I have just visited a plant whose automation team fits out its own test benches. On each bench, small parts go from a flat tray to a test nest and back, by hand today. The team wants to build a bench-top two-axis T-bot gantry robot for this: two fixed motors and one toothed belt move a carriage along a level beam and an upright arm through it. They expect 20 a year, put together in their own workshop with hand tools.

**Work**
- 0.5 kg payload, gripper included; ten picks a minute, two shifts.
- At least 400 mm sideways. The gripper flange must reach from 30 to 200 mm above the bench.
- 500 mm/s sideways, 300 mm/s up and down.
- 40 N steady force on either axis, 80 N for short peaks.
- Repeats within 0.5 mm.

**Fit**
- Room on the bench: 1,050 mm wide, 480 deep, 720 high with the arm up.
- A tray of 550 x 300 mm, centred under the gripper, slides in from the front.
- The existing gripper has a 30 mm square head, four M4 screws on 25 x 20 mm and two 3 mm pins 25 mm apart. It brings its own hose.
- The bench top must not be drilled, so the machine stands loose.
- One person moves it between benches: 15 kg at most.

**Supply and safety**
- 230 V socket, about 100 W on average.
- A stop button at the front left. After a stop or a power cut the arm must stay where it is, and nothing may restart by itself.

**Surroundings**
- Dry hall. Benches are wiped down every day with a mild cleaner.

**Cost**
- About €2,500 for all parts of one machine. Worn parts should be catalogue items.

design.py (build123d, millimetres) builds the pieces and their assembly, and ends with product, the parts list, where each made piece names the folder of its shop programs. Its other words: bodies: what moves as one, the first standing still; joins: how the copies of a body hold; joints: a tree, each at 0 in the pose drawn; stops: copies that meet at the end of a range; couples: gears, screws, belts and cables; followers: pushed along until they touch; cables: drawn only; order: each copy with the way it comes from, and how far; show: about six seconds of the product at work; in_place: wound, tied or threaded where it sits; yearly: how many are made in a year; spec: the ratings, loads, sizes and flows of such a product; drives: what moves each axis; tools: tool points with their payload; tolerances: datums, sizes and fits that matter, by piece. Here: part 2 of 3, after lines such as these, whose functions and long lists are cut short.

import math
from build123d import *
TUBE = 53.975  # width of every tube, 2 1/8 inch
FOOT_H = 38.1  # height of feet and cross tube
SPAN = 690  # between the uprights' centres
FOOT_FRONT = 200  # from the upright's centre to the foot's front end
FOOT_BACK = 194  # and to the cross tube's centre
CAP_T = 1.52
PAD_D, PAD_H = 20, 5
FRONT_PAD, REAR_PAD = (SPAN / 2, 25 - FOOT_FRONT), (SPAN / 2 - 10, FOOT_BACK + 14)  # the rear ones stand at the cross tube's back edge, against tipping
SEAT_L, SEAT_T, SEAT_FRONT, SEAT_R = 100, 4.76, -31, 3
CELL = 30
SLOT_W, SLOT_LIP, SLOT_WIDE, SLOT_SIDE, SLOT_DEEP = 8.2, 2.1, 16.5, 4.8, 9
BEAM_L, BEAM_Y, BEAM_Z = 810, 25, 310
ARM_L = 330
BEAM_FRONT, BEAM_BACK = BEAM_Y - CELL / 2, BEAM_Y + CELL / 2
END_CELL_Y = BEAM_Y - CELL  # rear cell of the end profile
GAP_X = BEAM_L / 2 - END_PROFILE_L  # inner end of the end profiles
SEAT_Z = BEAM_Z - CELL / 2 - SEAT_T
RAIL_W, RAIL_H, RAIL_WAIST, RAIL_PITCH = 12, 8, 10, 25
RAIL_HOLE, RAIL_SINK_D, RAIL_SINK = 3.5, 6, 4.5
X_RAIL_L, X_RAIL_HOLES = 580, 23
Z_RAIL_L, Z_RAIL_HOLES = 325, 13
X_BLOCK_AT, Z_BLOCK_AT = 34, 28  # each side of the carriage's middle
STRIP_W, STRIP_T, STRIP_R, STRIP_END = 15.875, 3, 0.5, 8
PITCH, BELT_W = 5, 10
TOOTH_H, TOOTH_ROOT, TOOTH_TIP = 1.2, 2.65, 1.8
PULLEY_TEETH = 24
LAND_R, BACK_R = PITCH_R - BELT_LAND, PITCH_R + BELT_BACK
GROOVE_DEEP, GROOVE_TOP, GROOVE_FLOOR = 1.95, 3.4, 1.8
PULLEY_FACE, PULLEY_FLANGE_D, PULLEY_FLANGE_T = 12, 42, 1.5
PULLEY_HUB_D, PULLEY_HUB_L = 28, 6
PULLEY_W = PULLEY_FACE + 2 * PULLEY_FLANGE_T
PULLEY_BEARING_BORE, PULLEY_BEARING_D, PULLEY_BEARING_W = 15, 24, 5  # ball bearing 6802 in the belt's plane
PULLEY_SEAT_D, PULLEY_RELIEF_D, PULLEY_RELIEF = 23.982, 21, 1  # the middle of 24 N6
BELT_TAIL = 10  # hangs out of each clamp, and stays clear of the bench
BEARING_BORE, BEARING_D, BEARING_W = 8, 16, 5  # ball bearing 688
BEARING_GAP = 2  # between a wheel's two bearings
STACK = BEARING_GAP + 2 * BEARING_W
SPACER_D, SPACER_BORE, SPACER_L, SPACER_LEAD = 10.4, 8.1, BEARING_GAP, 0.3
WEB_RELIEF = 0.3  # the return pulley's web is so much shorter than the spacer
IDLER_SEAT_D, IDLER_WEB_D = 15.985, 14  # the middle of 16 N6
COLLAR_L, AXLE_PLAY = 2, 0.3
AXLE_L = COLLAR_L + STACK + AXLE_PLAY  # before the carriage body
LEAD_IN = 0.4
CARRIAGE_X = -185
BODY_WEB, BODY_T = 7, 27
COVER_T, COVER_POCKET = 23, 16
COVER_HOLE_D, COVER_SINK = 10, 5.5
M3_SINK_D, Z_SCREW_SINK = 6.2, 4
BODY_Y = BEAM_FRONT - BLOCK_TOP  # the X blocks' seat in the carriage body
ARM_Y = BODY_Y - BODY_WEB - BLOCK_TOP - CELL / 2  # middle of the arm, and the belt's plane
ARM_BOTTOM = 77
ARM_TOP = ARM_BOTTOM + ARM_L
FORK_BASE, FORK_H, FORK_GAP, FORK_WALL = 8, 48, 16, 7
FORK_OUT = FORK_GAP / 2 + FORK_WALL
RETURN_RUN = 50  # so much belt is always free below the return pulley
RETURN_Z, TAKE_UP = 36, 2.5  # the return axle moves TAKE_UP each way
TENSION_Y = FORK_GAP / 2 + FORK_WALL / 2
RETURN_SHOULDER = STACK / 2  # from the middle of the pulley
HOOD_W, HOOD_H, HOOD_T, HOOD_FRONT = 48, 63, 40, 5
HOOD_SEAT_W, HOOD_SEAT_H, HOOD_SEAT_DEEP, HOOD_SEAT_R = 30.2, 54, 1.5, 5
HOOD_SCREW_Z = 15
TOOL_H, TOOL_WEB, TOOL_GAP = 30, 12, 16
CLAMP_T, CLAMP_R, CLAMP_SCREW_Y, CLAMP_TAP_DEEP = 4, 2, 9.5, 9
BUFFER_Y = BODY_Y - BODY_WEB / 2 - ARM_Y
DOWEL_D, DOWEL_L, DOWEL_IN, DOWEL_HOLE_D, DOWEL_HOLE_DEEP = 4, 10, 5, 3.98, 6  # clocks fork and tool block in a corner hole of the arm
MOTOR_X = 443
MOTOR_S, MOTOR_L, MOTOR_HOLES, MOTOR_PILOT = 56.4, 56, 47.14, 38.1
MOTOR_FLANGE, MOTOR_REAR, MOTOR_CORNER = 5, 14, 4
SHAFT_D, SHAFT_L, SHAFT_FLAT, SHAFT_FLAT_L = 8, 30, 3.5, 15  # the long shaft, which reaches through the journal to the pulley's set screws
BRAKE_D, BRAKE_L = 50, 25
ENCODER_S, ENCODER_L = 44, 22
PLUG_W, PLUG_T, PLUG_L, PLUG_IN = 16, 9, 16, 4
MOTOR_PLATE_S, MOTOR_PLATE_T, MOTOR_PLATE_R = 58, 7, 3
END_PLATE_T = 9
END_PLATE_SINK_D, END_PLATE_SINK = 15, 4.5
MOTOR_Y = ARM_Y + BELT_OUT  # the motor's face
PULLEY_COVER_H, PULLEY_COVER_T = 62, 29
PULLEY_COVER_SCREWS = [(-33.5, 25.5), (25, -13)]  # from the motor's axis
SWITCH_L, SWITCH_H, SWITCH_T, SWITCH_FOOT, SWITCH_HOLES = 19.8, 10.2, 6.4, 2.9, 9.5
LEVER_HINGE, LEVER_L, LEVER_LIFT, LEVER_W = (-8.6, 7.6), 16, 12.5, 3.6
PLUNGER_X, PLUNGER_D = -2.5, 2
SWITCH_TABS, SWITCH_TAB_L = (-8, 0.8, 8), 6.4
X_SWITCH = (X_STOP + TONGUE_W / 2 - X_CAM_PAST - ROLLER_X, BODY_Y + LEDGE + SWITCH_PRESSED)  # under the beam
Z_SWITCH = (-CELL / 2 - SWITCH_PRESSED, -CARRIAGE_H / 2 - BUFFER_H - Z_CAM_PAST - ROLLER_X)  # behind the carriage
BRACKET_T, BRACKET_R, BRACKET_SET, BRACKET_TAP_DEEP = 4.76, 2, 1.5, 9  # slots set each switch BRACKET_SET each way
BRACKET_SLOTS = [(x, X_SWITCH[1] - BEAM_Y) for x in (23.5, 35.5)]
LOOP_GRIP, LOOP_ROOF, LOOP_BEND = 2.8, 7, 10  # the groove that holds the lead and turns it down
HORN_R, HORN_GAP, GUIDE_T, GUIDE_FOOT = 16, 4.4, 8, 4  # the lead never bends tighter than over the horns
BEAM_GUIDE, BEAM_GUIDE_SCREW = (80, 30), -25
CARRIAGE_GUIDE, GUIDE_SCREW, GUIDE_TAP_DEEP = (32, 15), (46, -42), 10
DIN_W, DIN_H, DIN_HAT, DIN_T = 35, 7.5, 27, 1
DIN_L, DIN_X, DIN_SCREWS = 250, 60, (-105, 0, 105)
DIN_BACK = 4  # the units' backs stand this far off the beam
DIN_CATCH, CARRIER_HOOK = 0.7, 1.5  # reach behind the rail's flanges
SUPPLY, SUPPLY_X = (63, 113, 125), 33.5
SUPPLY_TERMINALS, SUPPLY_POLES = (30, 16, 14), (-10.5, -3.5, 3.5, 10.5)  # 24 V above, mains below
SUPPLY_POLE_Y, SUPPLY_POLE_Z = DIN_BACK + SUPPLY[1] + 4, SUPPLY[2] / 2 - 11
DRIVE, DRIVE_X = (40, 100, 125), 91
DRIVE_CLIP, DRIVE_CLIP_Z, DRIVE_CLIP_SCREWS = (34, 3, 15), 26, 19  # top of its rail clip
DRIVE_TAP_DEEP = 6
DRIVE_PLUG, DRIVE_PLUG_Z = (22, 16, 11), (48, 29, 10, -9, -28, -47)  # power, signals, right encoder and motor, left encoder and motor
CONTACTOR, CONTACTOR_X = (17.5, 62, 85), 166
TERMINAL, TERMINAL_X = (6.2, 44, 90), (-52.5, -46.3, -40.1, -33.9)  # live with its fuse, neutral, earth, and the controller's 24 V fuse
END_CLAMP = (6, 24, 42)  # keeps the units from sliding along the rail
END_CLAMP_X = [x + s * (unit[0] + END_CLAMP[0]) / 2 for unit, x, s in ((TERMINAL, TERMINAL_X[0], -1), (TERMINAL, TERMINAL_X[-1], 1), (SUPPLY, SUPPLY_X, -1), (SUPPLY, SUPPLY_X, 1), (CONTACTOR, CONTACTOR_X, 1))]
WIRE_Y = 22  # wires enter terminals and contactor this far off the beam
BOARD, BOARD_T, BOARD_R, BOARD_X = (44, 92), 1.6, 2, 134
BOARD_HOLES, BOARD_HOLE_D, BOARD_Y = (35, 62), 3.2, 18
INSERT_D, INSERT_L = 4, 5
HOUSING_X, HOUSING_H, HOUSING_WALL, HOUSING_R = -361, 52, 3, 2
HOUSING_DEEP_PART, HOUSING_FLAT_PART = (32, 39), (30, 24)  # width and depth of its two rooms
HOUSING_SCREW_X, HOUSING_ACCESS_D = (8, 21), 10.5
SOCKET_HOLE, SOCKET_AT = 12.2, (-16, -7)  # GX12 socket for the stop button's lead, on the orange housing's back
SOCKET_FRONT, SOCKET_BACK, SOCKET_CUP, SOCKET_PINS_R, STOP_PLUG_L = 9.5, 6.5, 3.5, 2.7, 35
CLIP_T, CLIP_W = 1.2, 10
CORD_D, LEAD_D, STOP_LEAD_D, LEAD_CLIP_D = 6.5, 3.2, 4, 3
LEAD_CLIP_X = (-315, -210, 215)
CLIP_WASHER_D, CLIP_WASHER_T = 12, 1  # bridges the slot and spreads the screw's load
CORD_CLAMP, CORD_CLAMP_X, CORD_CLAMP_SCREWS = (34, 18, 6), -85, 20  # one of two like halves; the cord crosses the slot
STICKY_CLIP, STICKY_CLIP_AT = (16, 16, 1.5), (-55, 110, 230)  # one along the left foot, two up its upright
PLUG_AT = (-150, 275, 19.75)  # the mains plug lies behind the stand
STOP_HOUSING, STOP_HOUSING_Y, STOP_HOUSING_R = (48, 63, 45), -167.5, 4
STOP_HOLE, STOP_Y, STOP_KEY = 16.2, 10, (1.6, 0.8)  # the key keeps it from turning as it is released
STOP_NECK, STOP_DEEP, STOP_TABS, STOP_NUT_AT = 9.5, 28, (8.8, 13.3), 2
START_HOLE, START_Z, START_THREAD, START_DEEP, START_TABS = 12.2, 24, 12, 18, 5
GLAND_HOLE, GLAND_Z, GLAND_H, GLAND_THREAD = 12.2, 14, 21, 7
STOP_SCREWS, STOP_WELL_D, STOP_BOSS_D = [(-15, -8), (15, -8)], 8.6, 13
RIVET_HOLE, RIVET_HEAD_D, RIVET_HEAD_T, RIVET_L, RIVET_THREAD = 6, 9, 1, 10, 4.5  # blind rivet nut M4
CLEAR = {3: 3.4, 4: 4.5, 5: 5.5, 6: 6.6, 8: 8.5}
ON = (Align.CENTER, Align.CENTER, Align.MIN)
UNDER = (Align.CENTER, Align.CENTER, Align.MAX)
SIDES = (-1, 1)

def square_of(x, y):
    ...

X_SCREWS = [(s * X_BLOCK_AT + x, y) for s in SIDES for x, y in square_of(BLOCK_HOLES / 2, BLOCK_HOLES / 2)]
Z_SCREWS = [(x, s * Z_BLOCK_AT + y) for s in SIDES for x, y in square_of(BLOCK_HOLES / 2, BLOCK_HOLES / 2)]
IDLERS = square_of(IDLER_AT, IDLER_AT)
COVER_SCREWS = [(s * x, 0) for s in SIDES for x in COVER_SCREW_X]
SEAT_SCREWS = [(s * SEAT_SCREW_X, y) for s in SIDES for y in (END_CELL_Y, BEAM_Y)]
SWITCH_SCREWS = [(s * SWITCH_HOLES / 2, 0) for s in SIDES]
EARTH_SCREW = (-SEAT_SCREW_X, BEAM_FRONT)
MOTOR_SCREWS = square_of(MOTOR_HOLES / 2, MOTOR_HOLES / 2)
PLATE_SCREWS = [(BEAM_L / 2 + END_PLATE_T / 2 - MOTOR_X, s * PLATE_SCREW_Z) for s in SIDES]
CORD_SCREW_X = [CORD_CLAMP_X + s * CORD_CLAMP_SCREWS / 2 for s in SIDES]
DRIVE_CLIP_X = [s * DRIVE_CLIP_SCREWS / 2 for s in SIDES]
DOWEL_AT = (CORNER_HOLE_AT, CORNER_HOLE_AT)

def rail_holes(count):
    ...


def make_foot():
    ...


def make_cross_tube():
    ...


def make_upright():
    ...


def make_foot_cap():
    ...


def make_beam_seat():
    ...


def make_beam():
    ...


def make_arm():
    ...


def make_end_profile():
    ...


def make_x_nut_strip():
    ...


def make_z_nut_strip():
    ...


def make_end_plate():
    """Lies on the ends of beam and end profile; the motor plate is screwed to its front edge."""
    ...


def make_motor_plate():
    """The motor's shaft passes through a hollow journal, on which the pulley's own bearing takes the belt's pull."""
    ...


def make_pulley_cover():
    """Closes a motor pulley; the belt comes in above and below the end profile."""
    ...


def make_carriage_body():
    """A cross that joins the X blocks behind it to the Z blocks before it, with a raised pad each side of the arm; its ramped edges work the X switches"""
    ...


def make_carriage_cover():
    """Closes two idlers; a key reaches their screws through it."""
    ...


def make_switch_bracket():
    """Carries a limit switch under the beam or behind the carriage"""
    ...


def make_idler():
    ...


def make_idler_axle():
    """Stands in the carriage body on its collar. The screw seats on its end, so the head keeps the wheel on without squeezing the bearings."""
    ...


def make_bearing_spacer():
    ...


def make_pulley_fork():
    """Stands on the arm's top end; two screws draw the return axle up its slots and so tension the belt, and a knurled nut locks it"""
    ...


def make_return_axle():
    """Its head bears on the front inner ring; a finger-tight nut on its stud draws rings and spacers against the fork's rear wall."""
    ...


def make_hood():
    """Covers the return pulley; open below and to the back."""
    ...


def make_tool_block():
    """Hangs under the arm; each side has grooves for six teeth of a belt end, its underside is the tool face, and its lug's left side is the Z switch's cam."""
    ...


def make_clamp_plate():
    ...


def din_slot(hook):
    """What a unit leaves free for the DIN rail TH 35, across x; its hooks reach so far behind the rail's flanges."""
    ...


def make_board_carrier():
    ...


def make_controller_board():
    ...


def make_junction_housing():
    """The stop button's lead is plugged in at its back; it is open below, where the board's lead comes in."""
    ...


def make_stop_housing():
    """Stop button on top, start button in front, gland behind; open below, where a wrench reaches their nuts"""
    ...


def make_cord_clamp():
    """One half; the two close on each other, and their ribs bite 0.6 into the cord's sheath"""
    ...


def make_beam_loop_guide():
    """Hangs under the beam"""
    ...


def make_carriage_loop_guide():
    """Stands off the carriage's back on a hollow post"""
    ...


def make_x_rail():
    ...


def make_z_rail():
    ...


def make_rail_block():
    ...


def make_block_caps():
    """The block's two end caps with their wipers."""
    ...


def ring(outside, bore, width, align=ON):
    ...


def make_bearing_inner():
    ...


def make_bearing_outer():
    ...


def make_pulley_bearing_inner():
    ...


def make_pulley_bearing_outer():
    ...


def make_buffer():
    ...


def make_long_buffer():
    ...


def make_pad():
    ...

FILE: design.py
# ================================================================ bought: motors, pulleys and belt
def motor_length(top, length):
    """A length of the motor behind its flange, with room for the screws at its corners."""
    with BuildPart() as block:
        with Locations((0, 0, top)):
            Box(MOTOR_S, MOTOR_S, length, align=UNDER)
            with PolarLocations(MOTOR_HOLES / math.sqrt(2), 4, start_angle=45):
                Cylinder(4.8, length, align=UNDER, mode=Mode.SUBTRACT)
                Box(MOTOR_S, 9.6, length, align=(Align.MIN, Align.CENTER, Align.MAX), mode=Mode.SUBTRACT)
    return block.part


MOTOR_PLUGS = [(0, PLUG_IN - MOTOR_S / 2, MOTOR_REAR / 2 - MOTOR_L), (0, PLUG_IN - ENCODER_S / 2, -MOTOR_L - BRAKE_L - ENCODER_L / 2)]


def make_motor_flange():
    with BuildPart() as flange:
        Box(MOTOR_S, MOTOR_S, MOTOR_FLANGE, align=UNDER)
        chamfer(flange.edges().filter_by(Axis.Z), MOTOR_CORNER)
        Cylinder(MOTOR_PILOT / 2, 1.6, align=ON)
        Hole(SHAFT_D / 2 + 0.1)
        with Locations(*MOTOR_SCREWS):
            Hole(5.1 / 2)
    return flange.part


def make_motor_stator():
    with BuildPart() as stator:
        add(motor_length(-MOTOR_FLANGE, MOTOR_L - MOTOR_FLANGE))
        with Locations((0, 0, -MOTOR_FLANGE)):  # bore for the rotor
            Hole(SHAFT_D / 2 + 0.1)
            with Locations((0, 0, -2)):
                Hole(MOTOR_PILOT / 2, MOTOR_L - MOTOR_FLANGE - MOTOR_REAR)
        with Locations(MOTOR_PLUGS[0]):
            Box(PLUG_W, PLUG_L, PLUG_T, align=(Align.CENTER, Align.MAX, Align.CENTER), mode=Mode.SUBTRACT)
    return stator.part


def make_motor_rotor():
    with BuildPart() as rotor:
        with Locations((0, 0, SHAFT_L)):
            Cylinder(SHAFT_D / 2, SHAFT_L + MOTOR_L + BRAKE_L, align=UNDER)
        chamfer(rotor.edges().group_by(Axis.Z)[-1], 0.5)
        with Locations((0, SHAFT_FLAT, SHAFT_L)):
            Box(SHAFT_D, SHAFT_D, SHAFT_FLAT_L, align=(Align.CENTER, Align.MIN, Align.MAX), mode=Mode.SUBTRACT)
        with Locations((0, 0, -MOTOR_FLANGE - 3)):
            Cylinder(MOTOR_PILOT / 2 - 0.3, MOTOR_L - MOTOR_FLANGE - MOTOR_REAR - 2, align=UNDER)
    return rotor.part


def make_motor_brake():
    """Springs close it on the shaft; 24 V opens it."""
    with BuildPart() as brake:
        with Locations((0, 0, -MOTOR_L)):
            Cylinder(BRAKE_D / 2, BRAKE_L, align=UNDER)
        chamfer(brake.edges().group_by(Axis.Z)[0], 0.8)
        Hole(SHAFT_D / 2 + 0.1, MOTOR_L + BRAKE_L)
    return brake.part


def make_motor_encoder():
    with BuildPart() as encoder:
        with BuildSketch(Plane.XY.offset(-MOTOR_L - BRAKE_L)):
            RectangleRounded(ENCODER_S, ENCODER_S, 12)
        extrude(amount=-ENCODER_L)
        fillet(encoder.edges().group_by(Axis.Z)[0], 2)
        with Locations((0, 0, -MOTOR_L - BRAKE_L)):
            Hole(SHAFT_D / 2 + 1, 2)
        with Locations(MOTOR_PLUGS[1]):
            Box(PLUG_W, PLUG_L, PLUG_T, align=(Align.CENTER, Align.MAX, Align.CENTER), mode=Mode.SUBTRACT)
    return encoder.part


def make_motor_plug():
    with BuildPart() as plug:
        Box(PLUG_W, PLUG_L, PLUG_T, align=(Align.CENTER, Align.MAX, Align.CENTER))
        chamfer(plug.edges().filter_by(Axis.Y).group_by(Axis.Z)[0], 1.5)  # its key
    return plug.part


def toothed_wheel():
    """Rim and flanges of a T5 pulley, about z = 0."""
    with BuildPart() as wheel:
        with BuildSketch():
            Circle(LAND_R)
            with PolarLocations(LAND_R, PULLEY_TEETH):
                Polygon((0.3, GROOVE_TOP / 2), (-GROOVE_DEEP, GROOVE_FLOOR / 2), (-GROOVE_DEEP, -GROOVE_FLOOR / 2), (0.3, -GROOVE_TOP / 2), align=None, mode=Mode.SUBTRACT)
        extrude(amount=PULLEY_FACE / 2, both=True)
        with Locations(*[(0, 0, s * (PULLEY_FACE + PULLEY_FLANGE_T) / 2) for s in SIDES]):
            Cylinder(PULLEY_FLANGE_D / 2, PULLEY_FLANGE_T)
    return wheel.part


SET_SCREW_Z = (PULLEY_W + PULLEY_HUB_L) / 2


def make_drive_pulley():
    with BuildPart() as pulley:
        add(toothed_wheel())
        with Locations((0, 0, SET_SCREW_Z)):
            Cylinder(PULLEY_HUB_D / 2, PULLEY_HUB_L)
            for way in ((0, 90, 0), (-90, 0, 0)):
                Cylinder(4 / 2, PULLEY_HUB_D, rotation=way, align=ON, mode=Mode.SUBTRACT)
        Hole(SHAFT_D / 2)
        with Locations(Location((0, 0, -PULLEY_W / 2), (180, 0, 0))):  # seat of a bearing 6802
            CounterSinkHole(PULLEY_SEAT_D / 2, PULLEY_SEAT_D / 2 + LEAD_IN, (PULLEY_W + PULLEY_BEARING_W) / 2, counter_sink_angle=90)
        Cylinder(PULLEY_RELIEF_D / 2, PULLEY_BEARING_W / 2 + PULLEY_RELIEF, align=ON, mode=Mode.SUBTRACT)
    return pulley.part


def make_return_pulley():
    """The front bearing is pressed down to the web, the rear one by both its rings until it meets the spacer."""
    with BuildPart() as pulley:
        add(toothed_wheel())
        Hole(IDLER_WEB_D / 2)
        for s, relief in zip(SIDES, (WEB_RELIEF, 0)):  # seats of two bearings 688
            with Locations(Location((0, 0, s * PULLEY_W / 2), (90 - 90 * s, 0, 0))):
                CounterSinkHole(IDLER_SEAT_D / 2, IDLER_SEAT_D / 2 + LEAD_IN, (PULLEY_W - BEARING_GAP) / 2 + relief, counter_sink_angle=90)
    return pulley.part


def belt_tooth():
    """Stands on the belt's land at the origin and points to -x."""
    with BuildSketch() as tooth:
        Polygon((0.2, TOOTH_ROOT / 2), (0, TOOTH_ROOT / 2), (-TOOTH_H, TOOTH_TIP / 2), (-TOOTH_H, -TOOTH_TIP / 2), (0, -TOOTH_ROOT / 2), (0.2, -TOOTH_ROOT / 2), align=None)
    return tooth.sketch


def belt_round_pulley(run):
    """Half a turn round a pulley at the origin, and both runs toward -x, nearly as far as the carriage ever comes."""
    tooth = belt_tooth()
    with BuildPart() as belt:
        with BuildSketch():
            SlotCenterPoint((-run, 0), (0, 0), 2 * BACK_R)
            SlotCenterPoint((-run, 0), (0, 0), 2 * LAND_R, mode=Mode.SUBTRACT)
            split(bisect_by=Plane.YZ.offset(-run))
            with PolarLocations(LAND_R, PULLEY_TEETH // 2 + 1, start_angle=-90, angular_range=180, endpoint=True):
                add(tooth)
            with Locations(*[Location((-k * PITCH, s * LAND_R, 0), 90 * s) for s in SIDES for k in range(1, int((run - TOOTH_ROOT / 2) / PITCH) + 1)]):
                add(tooth)
        extrude(amount=BELT_W / 2, both=True)
    return belt.part


def make_belt_round_motor_pulley():
    return belt_round_pulley(MOTOR_X - GAP_X)


def make_belt_round_return_pulley():
    return belt_round_pulley(RETURN_RUN)


def make_belt_end():
    tooth, length = belt_tooth(), TOOL_H + BELT_TAIL
    with BuildPart() as belt:
        with BuildSketch():
            with Locations((LAND_R, 0)):
                Rectangle(BACK_R - LAND_R, length, align=(Align.MIN, Align.MAX))
            with Locations((LAND_R, -length / 2)), GridLocations(0, PITCH, 1, round(length / PITCH)):
                add(tooth)
        extrude(amount=BELT_W / 2, both=True)
    return belt.part


# ================================================================ bought: switches and electrics
def make_switch_case():
    with BuildPart() as case:
        with Locations((0, SWITCH_H / 2 - SWITCH_FOOT)):
            Box(SWITCH_L, SWITCH_H, SWITCH_T, align=ON)
        chamfer(case.edges().filter_by(Axis.Z), 0.4)
        with GridLocations(SWITCH_HOLES, 0, 2, 1):
            Hole(2.35 / 2)
        with Locations((*LEVER_HINGE, SWITCH_T / 2)):
            Cylinder(0.65, LEVER_W + 0.2, mode=Mode.SUBTRACT)
        with Locations((PLUNGER_X, SWITCH_H - SWITCH_FOOT - 1.4, SWITCH_T / 2)):  # the plunger's guide
            Box(PLUNGER_D + 0.9, 2.8, PLUNGER_D + 0.1, mode=Mode.SUBTRACT)
    return case.part


def make_switch_lever():
    with BuildPart() as lever:
        with Locations(Location((*LEVER_HINGE, SWITCH_T / 2), LEVER_LIFT)):
            Cylinder(0.6, LEVER_W)
            with Locations((LEVER_L / 2, 0)):
                Box(LEVER_L, 0.3, LEVER_W)
            with Locations(*[(LEVER_L, 2, s * (LEVER_W / 2 - 0.15)) for s in SIDES]):  # ears
                Box(2, 4.3, 0.3)
            with Locations((LEVER_L, 3.4)):  # roller on its pin
                Cylinder(2.4, LEVER_W - 0.6)
                Cylinder(0.6, LEVER_W + 0.4)
        with Locations((PLUNGER_X, LEVER_HINGE[1], SWITCH_T / 2)):
            Cylinder(PLUNGER_D / 2, 2.55, rotation=(90, 0, 0))
    return lever.part


def make_switch_tabs():
    with BuildPart() as tabs:
        with Locations(*[(x, -SWITCH_FOOT - SWITCH_TAB_L / 2, SWITCH_T / 2) for x in SWITCH_TABS]):
            Box(0.5, SWITCH_TAB_L, 3.2)
    return tabs.part


def make_stop_body():
    with BuildPart() as body:
        Cylinder(10, 5, align=ON)
        fillet(body.edges().group_by(Axis.Z)[-1], 1.2)
        Cylinder(8, STOP_NECK, align=UNDER)
        Box(STOP_KEY[0], 8 + STOP_KEY[1], STOP_NUT_AT, align=(Align.CENTER, Align.MIN, Align.MAX))
        with Locations((0, 0, 5)):
            Hole(6.7, 5)
    return body.part


def make_stop_head():
    with BuildPart() as head:
        with Locations((0, 0, 13)):
            Cylinder(15, 14, align=ON)
            fillet(head.edges().group_by(Axis.Z)[-1], 7)
            Cylinder(6.55, 9, align=UNDER)
    return head.part


def make_stop_nut():
    with BuildPart() as nut:
        with BuildSketch(Plane.XY.offset(-STOP_NUT_AT)):
            Circle(10)
            with PolarLocations(10, 12):
                Circle(1, mode=Mode.SUBTRACT)
            Circle(8, mode=Mode.SUBTRACT)
        extrude(amount=-4)
    return nut.part


def make_stop_contacts():
    with BuildPart() as contacts:
        with Locations((0, 0, -STOP_NECK)):
            Box(20, 20, 6, align=UNDER)
            fillet(contacts.edges().filter_by(Axis.Z), 2)
            with GridLocations(STOP_TABS[0], 0, 2, 1):
                Box(8.5, 17.8, STOP_DEEP - STOP_NECK, align=UNDER)
        with Locations((0, 0, -STOP_DEEP)), GridLocations(*STOP_TABS, 2, 2):  # solder tabs
            Box(2.8, 0.5, 6, align=UNDER)
    return contacts.part


def make_start_body():
    with BuildPart() as body:
        Cylinder(7, 1.5, align=ON)
        chamfer(body.edges().group_by(Axis.Z)[-1], 0.8)
        Cylinder(6, START_THREAD, align=UNDER)
        Cylinder(5, START_DEEP, align=UNDER)
        with Locations((0, 0, -START_DEEP)), GridLocations(START_TABS, 0, 2, 1):  # solder tabs
            Box(0.5, 2.2, 5, align=UNDER)
        with Locations((0, 0, 1.5)):
            Hole(4.6, 4.1)
    return body.part


def make_start_head():
    with BuildPart() as head:
        with Locations((0, 0, -1)):
            Cylinder(4.5, 2.8, align=ON)
        fillet(head.edges().group_by(Axis.Z)[-1], 0.25)
    return head.part


def panel_nut(flats, thickness):
    """A thin nut for a thread of 12."""
    with BuildPart() as nut:
        with BuildSketch():
            RegularPolygon(flats / 2, 6, major_radius=False)
            Circle(12 / 2, mode=Mode.SUBTRACT)
        extrude(amount=thickness)
    return nut.part


def make_cable_gland():
    with BuildPart() as gland:
        Cylinder(15 / 2, GLAND_H, align=ON)
        fillet(gland.edges().group_by(Axis.Z)[-1], 4)
        for z, height in ((1, 4), (7, 7)):  # hexagons of body and dome nut
            with BuildSketch(Plane.XY.offset(z)):
                RegularPolygon(15.2 / 2, 6, major_radius=False)
            extrude(amount=height)
        Cylinder(12 / 2, GLAND_THREAD, align=UNDER)
        Hole(STOP_LEAD_D / 2)
    return gland.part


def make_stop_socket():
    """Its flange lies behind the wall at z = 0."""
    with BuildPart() as socket:
        Cylinder(12 / 2, SOCKET_FRONT, align=ON)
        Cylinder(12 / 2, SOCKET_BACK, align=UNDER)
        Cylinder(15 / 2, 2, align=UNDER)
        with Locations((0, 0, SOCKET_FRONT)):
            Hole(9.6 / 2, SOCKET_FRONT - 1)
            Box(2.2, 5.4, SOCKET_FRONT - 1, align=(Align.CENTER, Align.MIN, Align.MAX), mode=Mode.SUBTRACT)  # keyway
        with Locations((0, 0, -SOCKET_BACK)), PolarLocations(SOCKET_PINS_R, 3):  # solder cups
            Cylinder(0.5, SOCKET_CUP, align=UNDER)
    return socket.part


def make_stop_plug():
    """As it sits in its socket, with its screwed ring and its cable clamp."""
    with BuildPart() as plug:
        with BuildSketch(Plane.XZ):
            Polygon((0, 1), (4.65, 1), (4.65, SOCKET_FRONT), (6, SOCKET_FRONT), (6, 5.5), (7.5, 5.5), (7.5, 13), (6.5, 13), (6.5, 24), (4.5, 27), (4.5, STOP_PLUG_L), (0, STOP_PLUG_L), align=None)
        revolve(axis=Axis.Z)
        with Locations((0, 0, STOP_PLUG_L - 1)):
            Box(13, 5, 5, align=UNDER)
    return plug.part


def make_din_rail():
    with BuildPart() as din:
        with BuildSketch(Plane.YZ):
            Rectangle(DIN_H, DIN_HAT, align=(Align.MIN, Align.CENTER))
            with Locations((DIN_H, 0)):
                Rectangle(DIN_T, DIN_W, align=(Align.MAX, Align.CENTER))
                Rectangle(DIN_H - DIN_T, DIN_HAT - 2 * DIN_T, align=(Align.MAX, Align.CENTER), mode=Mode.SUBTRACT)
        extrude(amount=DIN_L / 2, both=True)
        with Locations(Plane.XZ), Locations(*[(x, 0) for x in DIN_SCREWS]):
            Hole(6.2 / 2)
    return din.part


def din_unit(size, shoulder=0):
    """A housing clipped on the DIN rail; a shoulder slopes its far corners."""
    width, depth, height = size
    with BuildPart() as unit:
        with BuildSketch(Plane.YZ) as side:
            with Locations((DIN_BACK, 0)):
                Rectangle(depth, height, align=(Align.MIN, Align.CENTER))
            if shoulder:
                chamfer(side.vertices().group_by(Axis.X)[-1], shoulder)
        extrude(amount=width / 2, both=True)
        extrude(din_slot(DIN_CATCH), amount=width, both=True, mode=Mode.SUBTRACT)
    return unit.part


def make_power_supply():
    width, depth, height = SUPPLY
    with BuildPart() as supply:
        add(din_unit(SUPPLY))
        fillet(supply.edges().filter_by(Axis.Z).group_by(SortBy.LENGTH)[-1], 1.5)
        with Locations((0, DIN_BACK + depth / 2, height / 2)), GridLocations(7.5, 7.5, 7, 14):  # perforated top
            Hole(2.4, 8)
        with Locations(*[(-width / 2, DIN_BACK + 40, height / 2 - 16 - 12 * k) for k in range(3)]):  # slots in its side
            Box(4, 48, 4, mode=Mode.SUBTRACT)
        with Locations(*[Location((0, SUPPLY_POLE_Y, s * SUPPLY_POLE_Z), (0, 90 - 90 * s, 0)) for s in SIDES]):  # windows for its terminals
            add(make_supply_terminals(), mode=Mode.SUBTRACT)
    return supply.part


def make_supply_terminals():
    """A row of four screw terminals; the wires come from +z."""
    width, depth, height = SUPPLY_TERMINALS
    with BuildPart() as terminals:
        Box(*SUPPLY_TERMINALS)
        with Locations((0, -depth / 2)):  # foot inside the housing
            Box(width + 4, 2, height)
        with Locations(*[(x, 0, height / 2) for x in SUPPLY_POLES]):
            Hole(1.8, 3)
        with Locations(*[Location((x, depth / 2, 0), (-90, 0, 0)) for x in SUPPLY_POLES]):
            Hole(2.2, 2)
    return terminals.part


def make_stepper_drive():
    width, depth, height = DRIVE
    with BuildPart() as drive:
        add(din_unit(DRIVE))
        fillet(drive.edges().filter_by(Axis.Z).group_by(SortBy.LENGTH)[-1], 1.5)
        with Locations((0, DIN_BACK + depth / 2, height / 2)), GridLocations(17, 8, 2, 11):  # vents
            Box(13, 3, 12, mode=Mode.SUBTRACT)
        with Locations(*[(0, DIN_BACK + depth - PLUG_IN, z) for z in DRIVE_PLUG_Z]):  # sockets
            Box(*DRIVE_PLUG, align=(Align.CENTER, Align.MIN, Align.CENTER), mode=Mode.SUBTRACT)
        with Locations(Plane.XZ.offset(-DIN_BACK)), Locations(*[(x, DRIVE_CLIP_Z) for x in DRIVE_CLIP_X]):
            Cylinder(3 / 2, DRIVE_TAP_DEEP, align=UNDER, mode=Mode.SUBTRACT)
    return drive.part


def make_drive_clip():
    width, thickness, height = DRIVE_CLIP
    with BuildPart() as clip:
        with BuildSketch():
            SlotOverall(width, height)
        extrude(amount=thickness)
        with Locations(*[(x, 0) for x in DRIVE_CLIP_X]):
            Hole(CLEAR[3] / 2)
    return clip.part


def make_drive_plug():
    with BuildPart() as plug:
        Box(*DRIVE_PLUG, align=(Align.CENTER, Align.MIN, Align.CENTER))
        chamfer(plug.edges().filter_by(Axis.Y).group_by(Axis.Z)[0], 1.5)  # its key
        with Locations((0, DRIVE_PLUG[1] - 5, DRIVE_PLUG[2] / 2)), GridLocations(5, 0, 4, 1):
            Hole(1.7, 2)
    return plug.part


def make_contactor():
    with BuildPart() as contactor:
        add(din_unit(CONTACTOR))
        with Locations(*[(0, DIN_BACK + CONTACTOR[1], s * CONTACTOR[2] / 2) for s in SIDES]):  # steps for the terminal screws
            Box(CONTACTOR[0], 36, 40, mode=Mode.SUBTRACT)
        with Locations(*[(x, WIRE_Y + y, s * CONTACTOR[2] / 2) for s in SIDES for x, y in ((0, 0), (-4, 14), (4, 14))]):
            Cylinder(1.8, 6, mode=Mode.SUBTRACT)
    return contactor.part


def make_din_terminal():
    with BuildPart() as terminal:
        add(din_unit(TERMINAL, 14))
        with Locations(*[(0, WIRE_Y + y, s * TERMINAL[2] / 2) for s in SIDES for y in (0, -10)]):
            Cylinder(1.8, 6, mode=Mode.SUBTRACT)
        with Locations(*[Location((0, DIN_BACK + TERMINAL[1], s * 22), (-90, 0, 0)) for s in SIDES]):
            Hole(2.4, 5)
    return terminal.part


def make_end_clamp():
    with BuildPart() as clamp:
        add(din_unit(END_CLAMP, 4))
        with Locations(Location((0, DIN_BACK + END_CLAMP[1], 0), (-90, 0, 0))):  # well of its screw
            Hole(2.2, 6)
    return clamp.part


CLIP_REACH = LEAD_CLIP_D / 2 + 8  # from a P-clip's screw to its cable


def make_lead_clip():
    """The screw stands at the origin, the cable runs along y at -x."""
    with BuildPart() as clip:
        with BuildSketch(Plane.XZ):
            with Locations((-CLIP_REACH, 0)):
                Rectangle(CLIP_REACH + CLIP_W / 2, 2 * CLIP_T, align=Align.MIN)
                with Locations((0, LEAD_CLIP_D / 2 + CLIP_T)):
                    Circle(LEAD_CLIP_D / 2 + CLIP_T)
                    Circle(LEAD_CLIP_D / 2, mode=Mode.SUBTRACT)
        extrude(amount=CLIP_W / 2, both=True)
        fillet(clip.edges().filter_by(Axis.Z).group_by(Axis.X)[-1], 4)
        Hole(4.4 / 2)
    return clip.part


STICKY_Z = STICKY_CLIP[2] + STOP_LEAD_D / 2


def make_sticky_clip():
    """The cable runs along y."""
    with BuildPart() as clip:
        with BuildSketch(Plane.XZ):
            with Locations((0, STICKY_Z)):
                Circle(STOP_LEAD_D / 2 + CLIP_T)
                Circle(STOP_LEAD_D / 2, mode=Mode.SUBTRACT)
                Rectangle(0.7 * STOP_LEAD_D, STOP_LEAD_D, align=(Align.CENTER, Align.MIN), mode=Mode.SUBTRACT)
        extrude(amount=CLIP_W / 2, both=True)
        Box(*STICKY_CLIP[:2], STICKY_CLIP[2] - 0.2, align=ON)
    return clip.part


RING_T, RING_NECK, RING_L, RING_WIRE_Z = 0.75, 7, 17, 1.65


def make_ring_terminal():
    with BuildPart() as terminal:
        with BuildSketch():
            Circle(4)
            Rectangle(RING_NECK - 0.2, 2.8, align=(Align.MIN, Align.CENTER))
            Circle(4.3 / 2, mode=Mode.SUBTRACT)
        extrude(amount=RING_T)
        with BuildSketch(Plane.YZ.offset(RING_NECK - 0.8)):  # crimp barrel
            with Locations((0, RING_WIRE_Z)):
                Circle(RING_WIRE_Z)
                Circle(RING_WIRE_Z - RING_T, mode=Mode.SUBTRACT)
        extrude(amount=4.8)
    return terminal.part


def make_ring_sleeve():
    with BuildPart() as sleeve:
        with BuildSketch(Plane.YZ.offset(RING_NECK)):
            with Locations((0, RING_WIRE_Z)):
                Circle(4.3 / 2)
                Circle(RING_WIRE_Z + 0.03, mode=Mode.SUBTRACT)
        extrude(amount=RING_L - RING_NECK)
    return sleeve.part


MAINS_PLUG_L = 62


def make_mains_plug():
    with BuildPart() as plug:
        Cylinder(18.4, 17.5, align=ON)
        with BuildSketch(Plane.XY.offset(17.5)):
            Circle(PLUG_AT[2])
        extrude(amount=4)
        with Locations((0, 0, 21.5)):
            Cone(PLUG_AT[2], 8, 16.5, align=ON)
        Cylinder(5.5, MAINS_PLUG_L, align=ON)
        with GridLocations(19, 0, 2, 1):
            Cylinder(2.4, 19, align=UNDER)
    return plug.part


# ================================================================ bought: fasteners
CAP_HEADS = {2: (3.8, 1.5), 3: (5.5, 2.5), 4: (7, 3), 5: (8.5, 4), 6: (10, 5)}  # ISO 4762: head, key
BUTTON_HEADS = {4: (7.6, 2.2, 2.5), 5: (9.5, 2.75, 3), 8: (14, 4.4, 5)}  # ISO 7380: head, its height, key
PAN_HEADS = {3: (5.6, 2.4)}  # ISO 7045: head, its height


def cap_screw(d, length):
    head, key = CAP_HEADS[d]
    with BuildPart() as screw:
        Cylinder(head / 2, d, align=ON)
        Cylinder(d / 2, length, align=UNDER)
        ends = screw.edges().group_by(Axis.Z)
        chamfer(ends[0] + ends[-1], 0.1 * d)
        with BuildSketch(Plane.XY.offset(d)):
            RegularPolygon(key / 2, 6, major_radius=False)
        extrude(amount=-0.55 * d, mode=Mode.SUBTRACT)
    return screw.part


def button_screw(d, length):
    head, height, key = BUTTON_HEADS[d]
    with BuildPart() as screw:
        with BuildSketch(Plane.XZ):
            with BuildLine():
                Polyline((0.22 * head, height), (0, height), (0, -length), (0.4 * d, -length), (d / 2, 0.1 * d - length), (d / 2, 0), (head / 2, 0), (head / 2, 0.15 * height))
                RadiusArc((head / 2, 0.15 * height), (0.22 * head, height), -0.5 * head)
            make_face()
        revolve(axis=Axis.Z)
        with BuildSketch(Plane.XY.offset(height)):
            RegularPolygon(key / 2, 6, major_radius=False)
        extrude(amount=-0.6 * height, mode=Mode.SUBTRACT)
    return screw.part


def pan_screw(d, length):
    head, height = PAN_HEADS[d]
    with BuildPart() as screw:
        Cylinder(head / 2, height, align=ON)
        fillet(screw.edges().group_by(Axis.Z)[-1], height / 2)
        Cylinder(d / 2, length, align=UNDER)
        with Locations((0, 0, height)), PolarLocations(0, 2, angular_range=180):  # cross recess
            Box(d, d / 4, 0.6 * height, align=UNDER, mode=Mode.SUBTRACT)
    return screw.part


def set_screw(d, length):
    with BuildPart() as screw:
        Cylinder(d / 2, length, align=UNDER)
        chamfer(screw.edges().group_by(Axis.Z)[0], 0.12 * d)
        with BuildSketch():
            RegularPolygon(d / 4, 6, major_radius=False)
        extrude(amount=-0.7 * d, mode=Mode.SUBTRACT)
    return screw.part


NUT_W, NUT_L, NUT_T, NUT_NECK = 7.8, 16, 4.2, 1.6
LEAF_W, LEAF_T, LEAF_SPREAD = 6, 0.3, 1.8


def slot_nut(d):
    """Hammer nut for slot 8; it bears under the lips at z = 0, and the slot runs along x. Its spring leaf stands on the slot's floor and keeps it where it is set."""
    floor = SLOT_LIP - SLOT_DEEP
    with BuildPart() as nut:
        Box(NUT_W, NUT_L, NUT_T, align=UNDER)
        chamfer(nut.edges().filter_by(Axis.X).group_by(Axis.Z)[0], 1.8)
        Box(NUT_W, NUT_W, NUT_NECK, align=ON)
        with BuildSketch(Plane.XZ):
            Polygon((NUT_W / 2, -NUT_T), (NUT_W / 2 - LEAF_T, -NUT_T), (NUT_W / 2 + LEAF_SPREAD - LEAF_T, floor), (NUT_W / 2 + LEAF_SPREAD, floor), align=None)
            mirror(about=Plane.YZ)
        extrude(amount=LEAF_W / 2, both=True)
        Hole(d / 2)
    return nut.part


def make_rivet_nut():
    """As it goes in; its neck then folds behind the tube's wall."""
    with BuildPart() as nut:
        Cylinder(RIVET_HEAD_D / 2, RIVET_HEAD_T, align=ON)
        Cylinder(RIVET_HOLE / 2 - 0.05, RIVET_L, align=UNDER)
        chamfer(nut.edges().group_by(Axis.Z)[0], LEAD_IN)
        with Locations((0, 0, RIVET_HEAD_T)):
            CounterBoreHole(4 / 2, 4.7 / 2, RIVET_HEAD_T + RIVET_L - RIVET_THREAD)
    return nut.part


def make_axle_nut():
    with BuildPart() as nut:
        Cylinder(12 / 2, 6, align=ON)
        with Locations((0, 0, 6)):
            Cylinder(24 / 2, 5, align=UNDER)
        Hole(6 / 2)
    return nut.part


def make_dowel():
    with BuildPart() as dowel:
        Cylinder(DOWEL_D / 2, DOWEL_L, align=ON)
        chamfer(dowel.edges().filter_by(GeomType.CIRCLE), 0.4)
    return dowel.part


# ================================================================ places
FRONT, BACK, RIGHT, LEFT, DOWN = Rot(90, 0, 0), Rot(-90, 0, 0), Rot(0, 90, 0), Rot(0, -90, 0), Rot(180, 0, 0)  # where a piece's +z looks
HALF_TURN = Rot(0, 0, 180)
FOOT_Z = PAD_H + FOOT_H / 2
ENDS = [Pos(0, 0, BEAM_Z) * Rot(0, 180, 0), Pos(0, 0, BEAM_Z)]  # left, right
MOTORS = [Pos(s * MOTOR_X, MOTOR_Y, BEAM_Z) * FRONT for s in SIDES]
PULLEYS = [Pos(s * MOTOR_X, ARM_Y, BEAM_Z) * FRONT for s in SIDES]
MOTOR_PLATES = [end * Pos(MOTOR_X, MOTOR_Y, 0) * FRONT for end in ENDS]
X_RAIL = Pos(0, BEAM_FRONT, BEAM_Z) * FRONT
X_BLOCKS = [X_RAIL * Pos(CARRIAGE_X + s * X_BLOCK_AT, 0, 0) for s in SIDES]
BODY = Pos(CARRIAGE_X, BODY_Y, BEAM_Z) * FRONT
BELT_PLANE = Pos(CARRIAGE_X, ARM_Y, BEAM_Z) * FRONT
IDLER_PLACES = [BELT_PLANE * Pos(x, y, 0) for x, y in IDLERS]
ARM = Pos(CARRIAGE_X, ARM_Y, ARM_BOTTOM + ARM_L / 2)
Z_RAIL = ARM * Pos(0, CELL / 2, 0) * BACK * Rot(0, 0, -90)
Z_BLOCKS = [Z_RAIL * Pos(BEAM_Z - ARM_BOTTOM - ARM_L / 2 + s * Z_BLOCK_AT, 0, 0) for s in SIDES]
HEAD, TOOL = Pos(CARRIAGE_X, ARM_Y, ARM_TOP), Pos(CARRIAGE_X, ARM_Y, ARM_BOTTOM)
RETURN = HEAD * Pos(0, 0, RETURN_Z) * FRONT
BEARINGS = [wheel * Pos(0, 0, (s * (BEARING_GAP + BEARING_W) - BEARING_W) / 2) for wheel in IDLER_PLACES + [RETURN] for s in SIDES]
AXLES = [wheel * Pos(0, 0, -STACK / 2 - COLLAR_L) for wheel in IDLER_PLACES]
PULLEY_BEARINGS = [pulley * Pos(0, 0, -PULLEY_BEARING_W / 2) for pulley in PULLEYS]
CLAMPS = [TOOL * Rot(0, 0, turn) * Pos(LAND_R, 0, -TOOL_H / 2) * RIGHT for turn in (180, 0)]
SEAT_HOLES = [(s * (SPAN / 2 + x), y) for s in SIDES for x, y in SEAT_SCREWS]
SWITCH_MIDDLES = [Plane((s * X_SWITCH[0], X_SWITCH[1], BEAM_Z - CELL / 2 - BRACKET_T - SWITCH_T / 2), x_dir=(s, 0, 0), z_dir=(0, 0, -s)).location for s in SIDES]
SWITCH_MIDDLES += [Plane((CARRIAGE_X + Z_SWITCH[0], BODY_Y - BODY_WEB + BRACKET_T + SWITCH_T / 2, BEAM_Z + Z_SWITCH[1]), x_dir=(0, 0, 1), z_dir=(0, 1, 0)).location]
SWITCH_SIDES = (-1, 1, 1)  # the left switch and its bracket are turned over, so that every cam comes from the lever's hinge
SWITCHES = [middle * Pos(0, 0, -SWITCH_T / 2) for middle in SWITCH_MIDDLES]
BRACKETS = [middle * Pos(0, 0, -s * (SWITCH_T + BRACKET_T) / 2 - BRACKET_T / 2) for middle, s in zip(SWITCH_MIDDLES, SWITCH_SIDES)]
SWITCH_SCREW_PLACES, BRACKET_SCREW_PLACES = [[middle * Pos(x, y, s * z) * Rot(90 - 90 * s, 0, 0) for middle, s in zip(SWITCH_MIDDLES, SWITCH_SIDES) for x, y in holes] for holes, z in ((SWITCH_SCREWS, SWITCH_T / 2), (BRACKET_SLOTS, -SWITCH_T / 2))]
WASHER_T = 0.8
EARTH = Pos(SPAN / 2 + EARTH_SCREW[0], EARTH_SCREW[1], SEAT_Z) * DOWN * Rot(0, 0, 225)
GUIDES = [Pos(*BEAM_GUIDE, BEAM_Z - CELL / 2), Pos(CARRIAGE_X + CARRIAGE_GUIDE[0], CARRIAGE_GUIDE[1], BEAM_Z + GUIDE_SCREW[1] + LOOP_ROOF)]
GUIDE_SEATS = [Pos(BEAM_GUIDE[0] + BEAM_GUIDE_SCREW, BEAM_Y, BEAM_Z - CELL / 2) * DOWN, Pos(CARRIAGE_X + GUIDE_SCREW[0], BODY_Y - BODY_WEB, BEAM_Z + GUIDE_SCREW[1]) * BACK]


def on_beam(x):
    return Pos(x, BEAM_BACK, BEAM_Z)


CORD_SEATS, CLIP_SEATS = [[on_beam(x) * BACK for x in xs] for xs in (CORD_SCREW_X, LEAD_CLIP_X)]
BEAM_CLIPS = [seat * Pos(0, 0, CLIP_WASHER_T) * Rot(0, 0, -90) for seat in CLIP_SEATS]
CLIP_TOPS = [clip * Pos(0, 0, 2 * CLIP_T) for clip in BEAM_CLIPS] + [seat * Pos(0, 0, GUIDE_FOOT) for seat in GUIDE_SEATS]
CORD_TOPS = [seat * Pos(0, 0, 2 * CORD_CLAMP[2]) for seat in CORD_SEATS]
CORD_AXIS = on_beam(CORD_CLAMP_X) * Pos(0, CORD_CLAMP[2], 0)
STICKY_CLIPS = [Pos((TUBE - SPAN) / 2, STICKY_CLIP_AT[0], FOOT_Z) * RIGHT] + [Pos(-SPAN / 2, TUBE / 2, z) * BACK for z in STICKY_CLIP_AT[1:]]
BOARD_PLACE = on_beam(BOARD_X) * Pos(0, BOARD_Y, 0) * BACK * HALF_TURN
BOARD_SCREWS = [BOARD_PLACE * Pos(x, y, 0) for x, y in square_of(BOARD_HOLES[0] / 2, BOARD_HOLES[1] / 2)]
SOCKET = on_beam(HOUSING_X) * Pos(SOCKET_AT[0], HOUSING_DEEP_PART[1] - HOUSING_WALL, SOCKET_AT[1]) * BACK
STOP_BASE = Pos(-SPAN / 2, STOP_HOUSING_Y, PAD_H + FOOT_H)
STOP = STOP_BASE * Pos(0, STOP_Y, STOP_HOUSING[2])

START = STOP_BASE * Pos(0, -STOP_HOUSING[1] / 2, START_Z) * FRONT
GLAND = STOP_BASE * Pos(0, STOP_HOUSING[1] / 2, GLAND_Z) * BACK
DRIVE_CLIP_PLACE = on_beam(DRIVE_X) * Pos(0, DIN_BACK, DRIVE_CLIP_Z) * FRONT
DRIVE_PLUGS = [on_beam(DRIVE_X) * Pos(0, DIN_BACK + DRIVE[1] - PLUG_IN, z) for z in DRIVE_PLUG_Z]
MAINS_PLUG = Pos(*PLUG_AT) * LEFT * Rot(0, 0, 90)

if __name__ == "__main__":
    foot, cap, upright, seat, pad = make_foot(), make_foot_cap(), make_upright(), make_beam_seat(), make_pad()
    end_profile, end_plate, motor_plate, pulley_cover = make_end_profile(), make_end_plate(), make_motor_plate(), make_pulley_cover()
    flange, stator, rotor, encoder, motor_plug, pulley = make_motor_flange(), make_motor_stator(), make_motor_rotor(), make_motor_encoder(), make_motor_plug(), make_drive_pulley()
    brake, pulley_inner, pulley_outer = make_motor_brake(), make_pulley_bearing_inner(), make_pulley_bearing_outer()
    block, block_caps, cover, idler, axle, spacer = make_rail_block(), make_block_caps(), make_carriage_cover(), make_idler(), make_idler_axle(), make_bearing_spacer()
    inner, outer, clamp, stem_buffer, dowel = make_bearing_inner(), make_bearing_outer(), make_clamp_plate(), make_buffer(), make_dowel()
    motor_loop, belt_end = make_belt_round_motor_pulley(), make_belt_end()
    case, lever, tabs, terminal, drive_plug, lead_clip = make_switch_case(), make_switch_lever(), make_switch_tabs(), make_din_terminal(), make_drive_plug(), make_lead_clip()
    bracket, end_clamp, cord_clamp, sticky_clip, rivet_nut = make_switch_bracket(), make_end_clamp(), make_cord_clamp(), make_sticky_clip(), make_rivet_nut()
    m2x10, m3x6, m3x10, m3x35, m4x12, m4x16, m5x30, m6x12 = [cap_screw(*size) for size in ((2, 10), (3, 6), (3, 10), (3, 35), (4, 12), (4, 16), (5, 30), (6, 12))]
    b4x6, b4x12, b4x16, b4x20, b5x8, b5x10, b5x12, b5x25, b8x20, b8x25 = [button_screw(*size) for size in ((4, 6), (4, 12), (4, 16), (4, 20), (5, 8), (5, 10), (5, 12), (5, 25), (8, 20), (8, 25))]
    p3x8, washer = pan_screw(3, 8), ring(CLIP_WASHER_D, 4.3, CLIP_WASHER_T)
    grub, nut4, nut5, nut6, insert = set_screw(4, 8), slot_nut(4), slot_nut(5), slot_nut(6), ring(INSERT_D, 3, INSERT_L, UNDER)
    assembly = Compound(children=[
        Pos(0, FOOT_BACK, FOOT_Z) * make_cross_tube(),  # Cross tube-1
        *[Pos(s * SPAN / 2, CAP_T - FOOT_FRONT, FOOT_Z) * Rot(0, 90 - 90 * s, 0) * Rot(0, 0, 90) * foot for s in SIDES],  # Foot
        *[Pos(s * SPAN / 2, CAP_T - FOOT_FRONT, FOOT_Z) * FRONT * cap for s in SIDES],  # Foot cap
        *[Pos(s * SPAN / 2, 0, PAD_H + FOOT_H) * upright for s in SIDES],  # Upright
        *[Pos(s * SPAN / 2, 0, SEAT_Z + SEAT_T * (s < 0)) * Rot(0, 90 - 90 * s, 0) * seat for s in SIDES],  # Beam seat
        *[Pos(s * x, y, PAD_H) * pad for x, y in (FRONT_PAD, REAR_PAD) for s in SIDES],  # Pad
        Pos(0, BEAM_Y, BEAM_Z) * RIGHT * make_beam(),  # Beam-1
        *[end * Pos(GAP_X, BEAM_FRONT - CELL, 0) * RIGHT * end_profile for end in ENDS],  # End profile
        *[Pos(x, y, SEAT_Z + SEAT_T + SLOT_LIP) * DOWN * nut6 for x, y in SEAT_HOLES],  # Seat nut
        *[Pos(x, y, SEAT_Z) * DOWN * m6x12 for x, y in SEAT_HOLES],  # Seat screw
        X_RAIL * Pos(0, 0, -SLOT_LIP - STRIP_T / 2) * make_x_nut_strip(),  # X nut strip-1
        X_RAIL * make_x_rail(),  # X rail-1
        *[X_RAIL * Pos(x, 0, RAIL_H - RAIL_SINK) * m3x10 for x in rail_holes(X_RAIL_HOLES)],  # X rail screw
        *[place * block for place in X_BLOCKS],  # X block
        *[place * block_caps for place in X_BLOCKS],  # X block caps
        *[end * Pos(GAP_X, END_CELL_Y, 0) * LEFT * stem_buffer for end in ENDS],  # Buffer
        *[end * Pos(BEAM_L / 2, 0, 0) * RIGHT * end_plate for end in ENDS],  # End plate
        *[end * Pos(BEAM_L / 2 + END_PLATE_T - END_PLATE_SINK, y, 0) * RIGHT * b8x20 for end in ENDS for y in (END_CELL_Y, BEAM_Y)],  # End plate screw
        *[place * motor_plate for place in MOTOR_PLATES],  # Motor plate
        *[place * Pos(x, y, MOTOR_PLATE_T) * m4x16 for place in MOTOR_PLATES for x, y in PLATE_SCREWS],  # Motor plate screw
        *[place * flange for place in MOTORS],  # Motor flange
        *[place * stator for place in MOTORS],  # Motor stator
        *[place * rotor for place in MOTORS],  # Motor rotor
        *[place * brake for place in MOTORS],  # Motor brake
        *[place * encoder for place in MOTORS],  # Motor encoder
        *[place * Pos(*at) * motor_plug for place in MOTORS for at in MOTOR_PLUGS],  # Motor plug
        *[place * Pos(x, y, -MOTOR_FLANGE) * DOWN * m4x12 for place in MOTORS for x, y in MOTOR_SCREWS],  # Motor screw
        *[place * Rot(0, 0, turn) * pulley for place, turn in zip(PULLEYS, (90, 0))],  # Drive pulley
        *[place * pulley_inner for place in PULLEY_BEARINGS],  # Pulley bearing inner ring
        *[place * pulley_outer for place in PULLEY_BEARINGS],  # Pulley bearing outer ring
        *[place * Pos(0, 0, SET_SCREW_Z) * way * Pos(0, 0, tip + 8) * grub for place, out in zip(PULLEYS, (LEFT, RIGHT)) for way, tip in ((BACK, SHAFT_FLAT), (out, SHAFT_D / 2))],  # Pulley set screw
        *[place * Pos(0, 0, MOTOR_PLATE_T) * pulley_cover for place in MOTOR_PLATES],  # Pulley cover
        *[place * Pos(x, y, MOTOR_PLATE_T + PULLEY_COVER_T) * m3x35 for place in MOTOR_PLATES for x, y in PULLEY_COVER_SCREWS],  # Pulley cover screw
        BODY * make_carriage_body(),  # Carriage body-1
        *[BODY * Pos(x, y, BODY_WEB) * m3x10 for x, y in X_SCREWS],  # X block screw
        *[BODY * Pos(x, y, Z_SCREW_SINK) * DOWN * m3x6 for x, y in Z_SCREWS],  # Z block screw
        *[place * block for place in Z_BLOCKS],  # Z block
        *[place * block_caps for place in Z_BLOCKS],  # Z block caps
        *[place * idler for place in IDLER_PLACES],  # Idler
        *[place * axle for place in AXLES],  # Idler axle
        *[place * Pos(0, 0, AXLE_L) * b5x25 for place in AXLES],  # Axle screw
        *[place * inner for place in BEARINGS],  # Bearing inner ring
        *[place * outer for place in BEARINGS],  # Bearing outer ring
        *[RETURN * Pos(0, 0, z) * spacer for z in (0, -SPACER_L - BEARING_W)],  # Bearing spacer
        *[BODY * Pos(0, 0, BODY_T) * Rot(0, 0, turn) * cover for turn in (180, 0)],  # Carriage cover
        *[BODY * Pos(x, y, BODY_T + COVER_T - COVER_SINK) * m5x30 for x, y in COVER_SCREWS],  # Cover screw
        ARM * make_arm(),  # Arm-1
        Z_RAIL * Pos(0, 0, -SLOT_LIP - STRIP_T / 2) * make_z_nut_strip(),  # Z nut strip-1
        Z_RAIL * make_z_rail(),  # Z rail-1
        *[Z_RAIL * Pos(x, 0, RAIL_H - RAIL_SINK) * m3x10 for x in rail_holes(Z_RAIL_HOLES)],  # Z rail screw
        HEAD * make_pulley_fork(),  # Pulley fork-1
        TOOL * make_tool_block(),  # Tool block-1
        *[place * Pos(*DOWEL_AT, -DOWEL_IN) * dowel for place in (HEAD, TOOL)],  # Dowel
        *[place * b8x25 for place in (HEAD * Pos(0, 0, FORK_BASE), TOOL * Pos(0, 0, -TOOL_WEB) * DOWN)],  # Arm end screw
        HEAD * Pos(0, BUFFER_Y, 0) * DOWN * make_long_buffer(),  # Long buffer-1
        TOOL * Pos(0, BUFFER_Y, 0) * stem_buffer,  # Buffer-3
        RETURN * make_return_pulley(),  # Return pulley-1
        RETURN * Pos(0, 0, RETURN_SHOULDER) * make_return_axle(),  # Return axle-1
        HEAD * Pos(0, FORK_OUT, RETURN_Z) * BACK * make_axle_nut(),  # Axle nut-1
        *[HEAD * Pos(0, s * TENSION_Y, FORK_H) * m4x16 for s in SIDES],  # Tension screw
        HEAD * Pos(0, HOOD_T - HOOD_FRONT + HOOD_SEAT_DEEP - FORK_OUT, 0) * FRONT * make_hood(),  # Hood-1
        HEAD * Pos(0, HOOD_SEAT_DEEP - HOOD_FRONT - FORK_OUT, HOOD_SCREW_Z) * FRONT * b5x10,  # Hood screw-1
        *[place * clamp for place in CLAMPS],  # Clamp plate
        *[place * Pos(0, s * CLAMP_SCREW_Y, CLAMP_T) * b4x12 for place in CLAMPS for s in SIDES],  # Clamp screw
        *[end * Pos(MOTOR_X, ARM_Y, 0) * FRONT * motor_loop for end in ENDS],  # Belt round motor pulley
        RETURN * Rot(0, 0, 90) * make_belt_round_return_pulley(),  # Belt round return pulley-1
        *[TOOL * Rot(0, 0, turn) * FRONT * belt_end for turn in (180, 0)],  # Belt end
        *[place * bracket for place in BRACKETS],  # Switch bracket
        *[place * b5x12 for place in BRACKET_SCREW_PLACES],  # Bracket screw
        *[place * Pos(0, 0, -BRACKET_T - SLOT_LIP) * nut5 for place in BRACKET_SCREW_PLACES[:4]],  # Bracket nut
        *[place * case for place in SWITCHES],  # Limit switch
        *[place * lever for place in SWITCHES],  # Switch lever
        *[place * tabs for place in SWITCHES],  # Switch tabs
        *[place * m2x10 for place in SWITCH_SCREW_PLACES],  # Switch screw
        on_beam(DIN_X) * make_din_rail(),  # DIN rail-1
        *[on_beam(x) * Pos(0, -SLOT_LIP, 0) * BACK * nut5 for x in [DIN_X + x for x in DIN_SCREWS] + [HOUSING_X + x for x in HOUSING_SCREW_X]],  # Slot nut
        *[on_beam(DIN_X + x) * Pos(0, DIN_T, 0) * BACK * b5x8 for x in DIN_SCREWS],  # DIN rail screw
        on_beam(SUPPLY_X) * make_power_supply(),  # Power supply-1
        *[on_beam(SUPPLY_X) * Rot(0, turn, 0) * Pos(0, SUPPLY_POLE_Y, SUPPLY_POLE_Z) * make_supply_terminals() for turn in (0, 180)],  # Supply terminals
        on_beam(DRIVE_X) * make_stepper_drive(),  # Stepper drive-1
        DRIVE_CLIP_PLACE * make_drive_clip(),  # Drive clip-1
        *[DRIVE_CLIP_PLACE * Pos(x, 0, DRIVE_CLIP[1]) * p3x8 for x in DRIVE_CLIP_X],  # Drive clip screw
        *[place * drive_plug for place in DRIVE_PLUGS],  # Drive plug
        on_beam(CONTACTOR_X) * make_contactor(),  # Contactor-1
        on_beam(TERMINAL_X[0]) * terminal,  # Fuse terminal-1
        on_beam(TERMINAL_X[1]) * terminal,  # Neutral terminal-1
        on_beam(TERMINAL_X[2]) * terminal,  # Earth terminal-1
        on_beam(TERMINAL_X[3]) * terminal,  # Controller fuse terminal-1
        *[on_beam(x) * end_clamp for x in END_CLAMP_X],  # End clamp
        on_beam(BOARD_X) * make_board_carrier(),  # Board carrier-1
        *[place * insert for place in BOARD_SCREWS + [on_beam(BOARD_X) * Pos(0, DIN_H + INSERT_L, 0) * BACK]],  # Insert
        on_beam(BOARD_X) * Pos(0, DIN_T + 12, 0) * BACK * set_screw(3, 12),  # Carrier set screw-1
        BOARD_PLACE * make_controller_board(),  # Controller board-1
        *[place * Pos(0, 0, BOARD_T) * m3x6 for place in BOARD_SCREWS],  # Board screw
        on_beam(HOUSING_X) * make_junction_housing(),  # Junction housing-1
        *[on_beam(HOUSING_X + x) * Pos(0, HOUSING_WALL, 0) * BACK * b5x10 for x in HOUSING_SCREW_X],  # Housing screw
        SOCKET * make_stop_socket(),  # Stop socket-1
        SOCKET * Pos(0, 0, HOUSING_WALL) * panel_nut(14, 2),  # Stop socket nut-1
        SOCKET * make_stop_plug(),  # Stop plug-1
        *[STOP_BASE * Pos(x, y, 0) * rivet_nut for x, y in STOP_SCREWS],  # Rivet nut
        STOP_BASE * make_stop_housing(),  # Stop housing-1
        *[STOP_BASE * Pos(x, y, RIVET_HEAD_T + HOUSING_WALL) * b4x16 for x, y in STOP_SCREWS],  # Stop housing screw
        STOP * make_stop_body(),  # Stop button-1
        STOP * make_stop_head(),  # Stop button head-1
        STOP * Pos(0, 0, STOP_NUT_AT - HOUSING_WALL) * make_stop_nut(),  # Stop button nut-1
        STOP * make_stop_contacts(),  # Stop button contacts-1
        START * make_start_body(),  # Start button-1
        START * make_start_head(),  # Start button head-1
        START * Pos(0, 0, -HOUSING_WALL) * DOWN * panel_nut(14, 3),  # Start button nut-1
        GLAND * make_cable_gland(),  # Cable gland-1
        GLAND * Pos(0, 0, -HOUSING_WALL) * DOWN * panel_nut(17, 4),  # Gland nut-1
        *[place * sticky_clip for place in STICKY_CLIPS],  # Sticky clip
        *[CORD_AXIS * facing * cord_clamp for facing in (BACK, FRONT)],  # Cord clamp
        *[place * Pos(0, 0, CLIP_WASHER_T) * b4x20 for place in CORD_TOPS],  # Cord clamp screw
        *[place * lead_clip for place in BEAM_CLIPS],  # Lead clip
        GUIDES[0] * make_beam_loop_guide(),  # Beam loop guide-1
        GUIDES[1] * make_carriage_loop_guide(),  # Carriage loop guide-1
        *[seat * Pos(0, 0, -SLOT_LIP) * nut4 for seat in CORD_SEATS + CLIP_SEATS + GUIDE_SEATS[:1]],  # Clip nut
        *[place * washer for place in CLIP_SEATS + CORD_TOPS + CLIP_TOPS],  # Clip washer
        *[place * Pos(0, 0, CLIP_WASHER_T) * b4x12 for place in CLIP_TOPS],  # Clip screw
        EARTH * ring(8, 4.3, WASHER_T),  # Earth washer-1
        EARTH * Pos(0, 0, WASHER_T) * make_ring_terminal(),  # Earth ring terminal-1
        EARTH * Pos(0, 0, WASHER_T) * make_ring_sleeve(),  # Earth ring sleeve-1
        EARTH * Pos(0, 0, WASHER_T + RING_T) * b4x6,  # Earth screw-1
        MAINS_PLUG * make_mains_plug(),  # Mains plug-1
    ])


# ================================================================ belt runs and wiring
def spot(place, *local):
    return tuple((place * Pos(*local)).position)


def way(place, *local):
    return tuple((place * Pos(*local)).position - place.position)


UP, DN, TO_LEFT, TO_RIGHT, TO_BACK, TO_FRONT = (0, 0, 1), (0, 0, -1), (-1, 0, 0), (1, 0, 0), (0, 1, 0), (0, -1, 0)
ORANGE, LIME = "#f0641e", "#62b43a"  # motor and encoder leads
STRAND_D, STRANDS = 2, 15
STRAND_AT = BACK_R - STRAND_D / 2
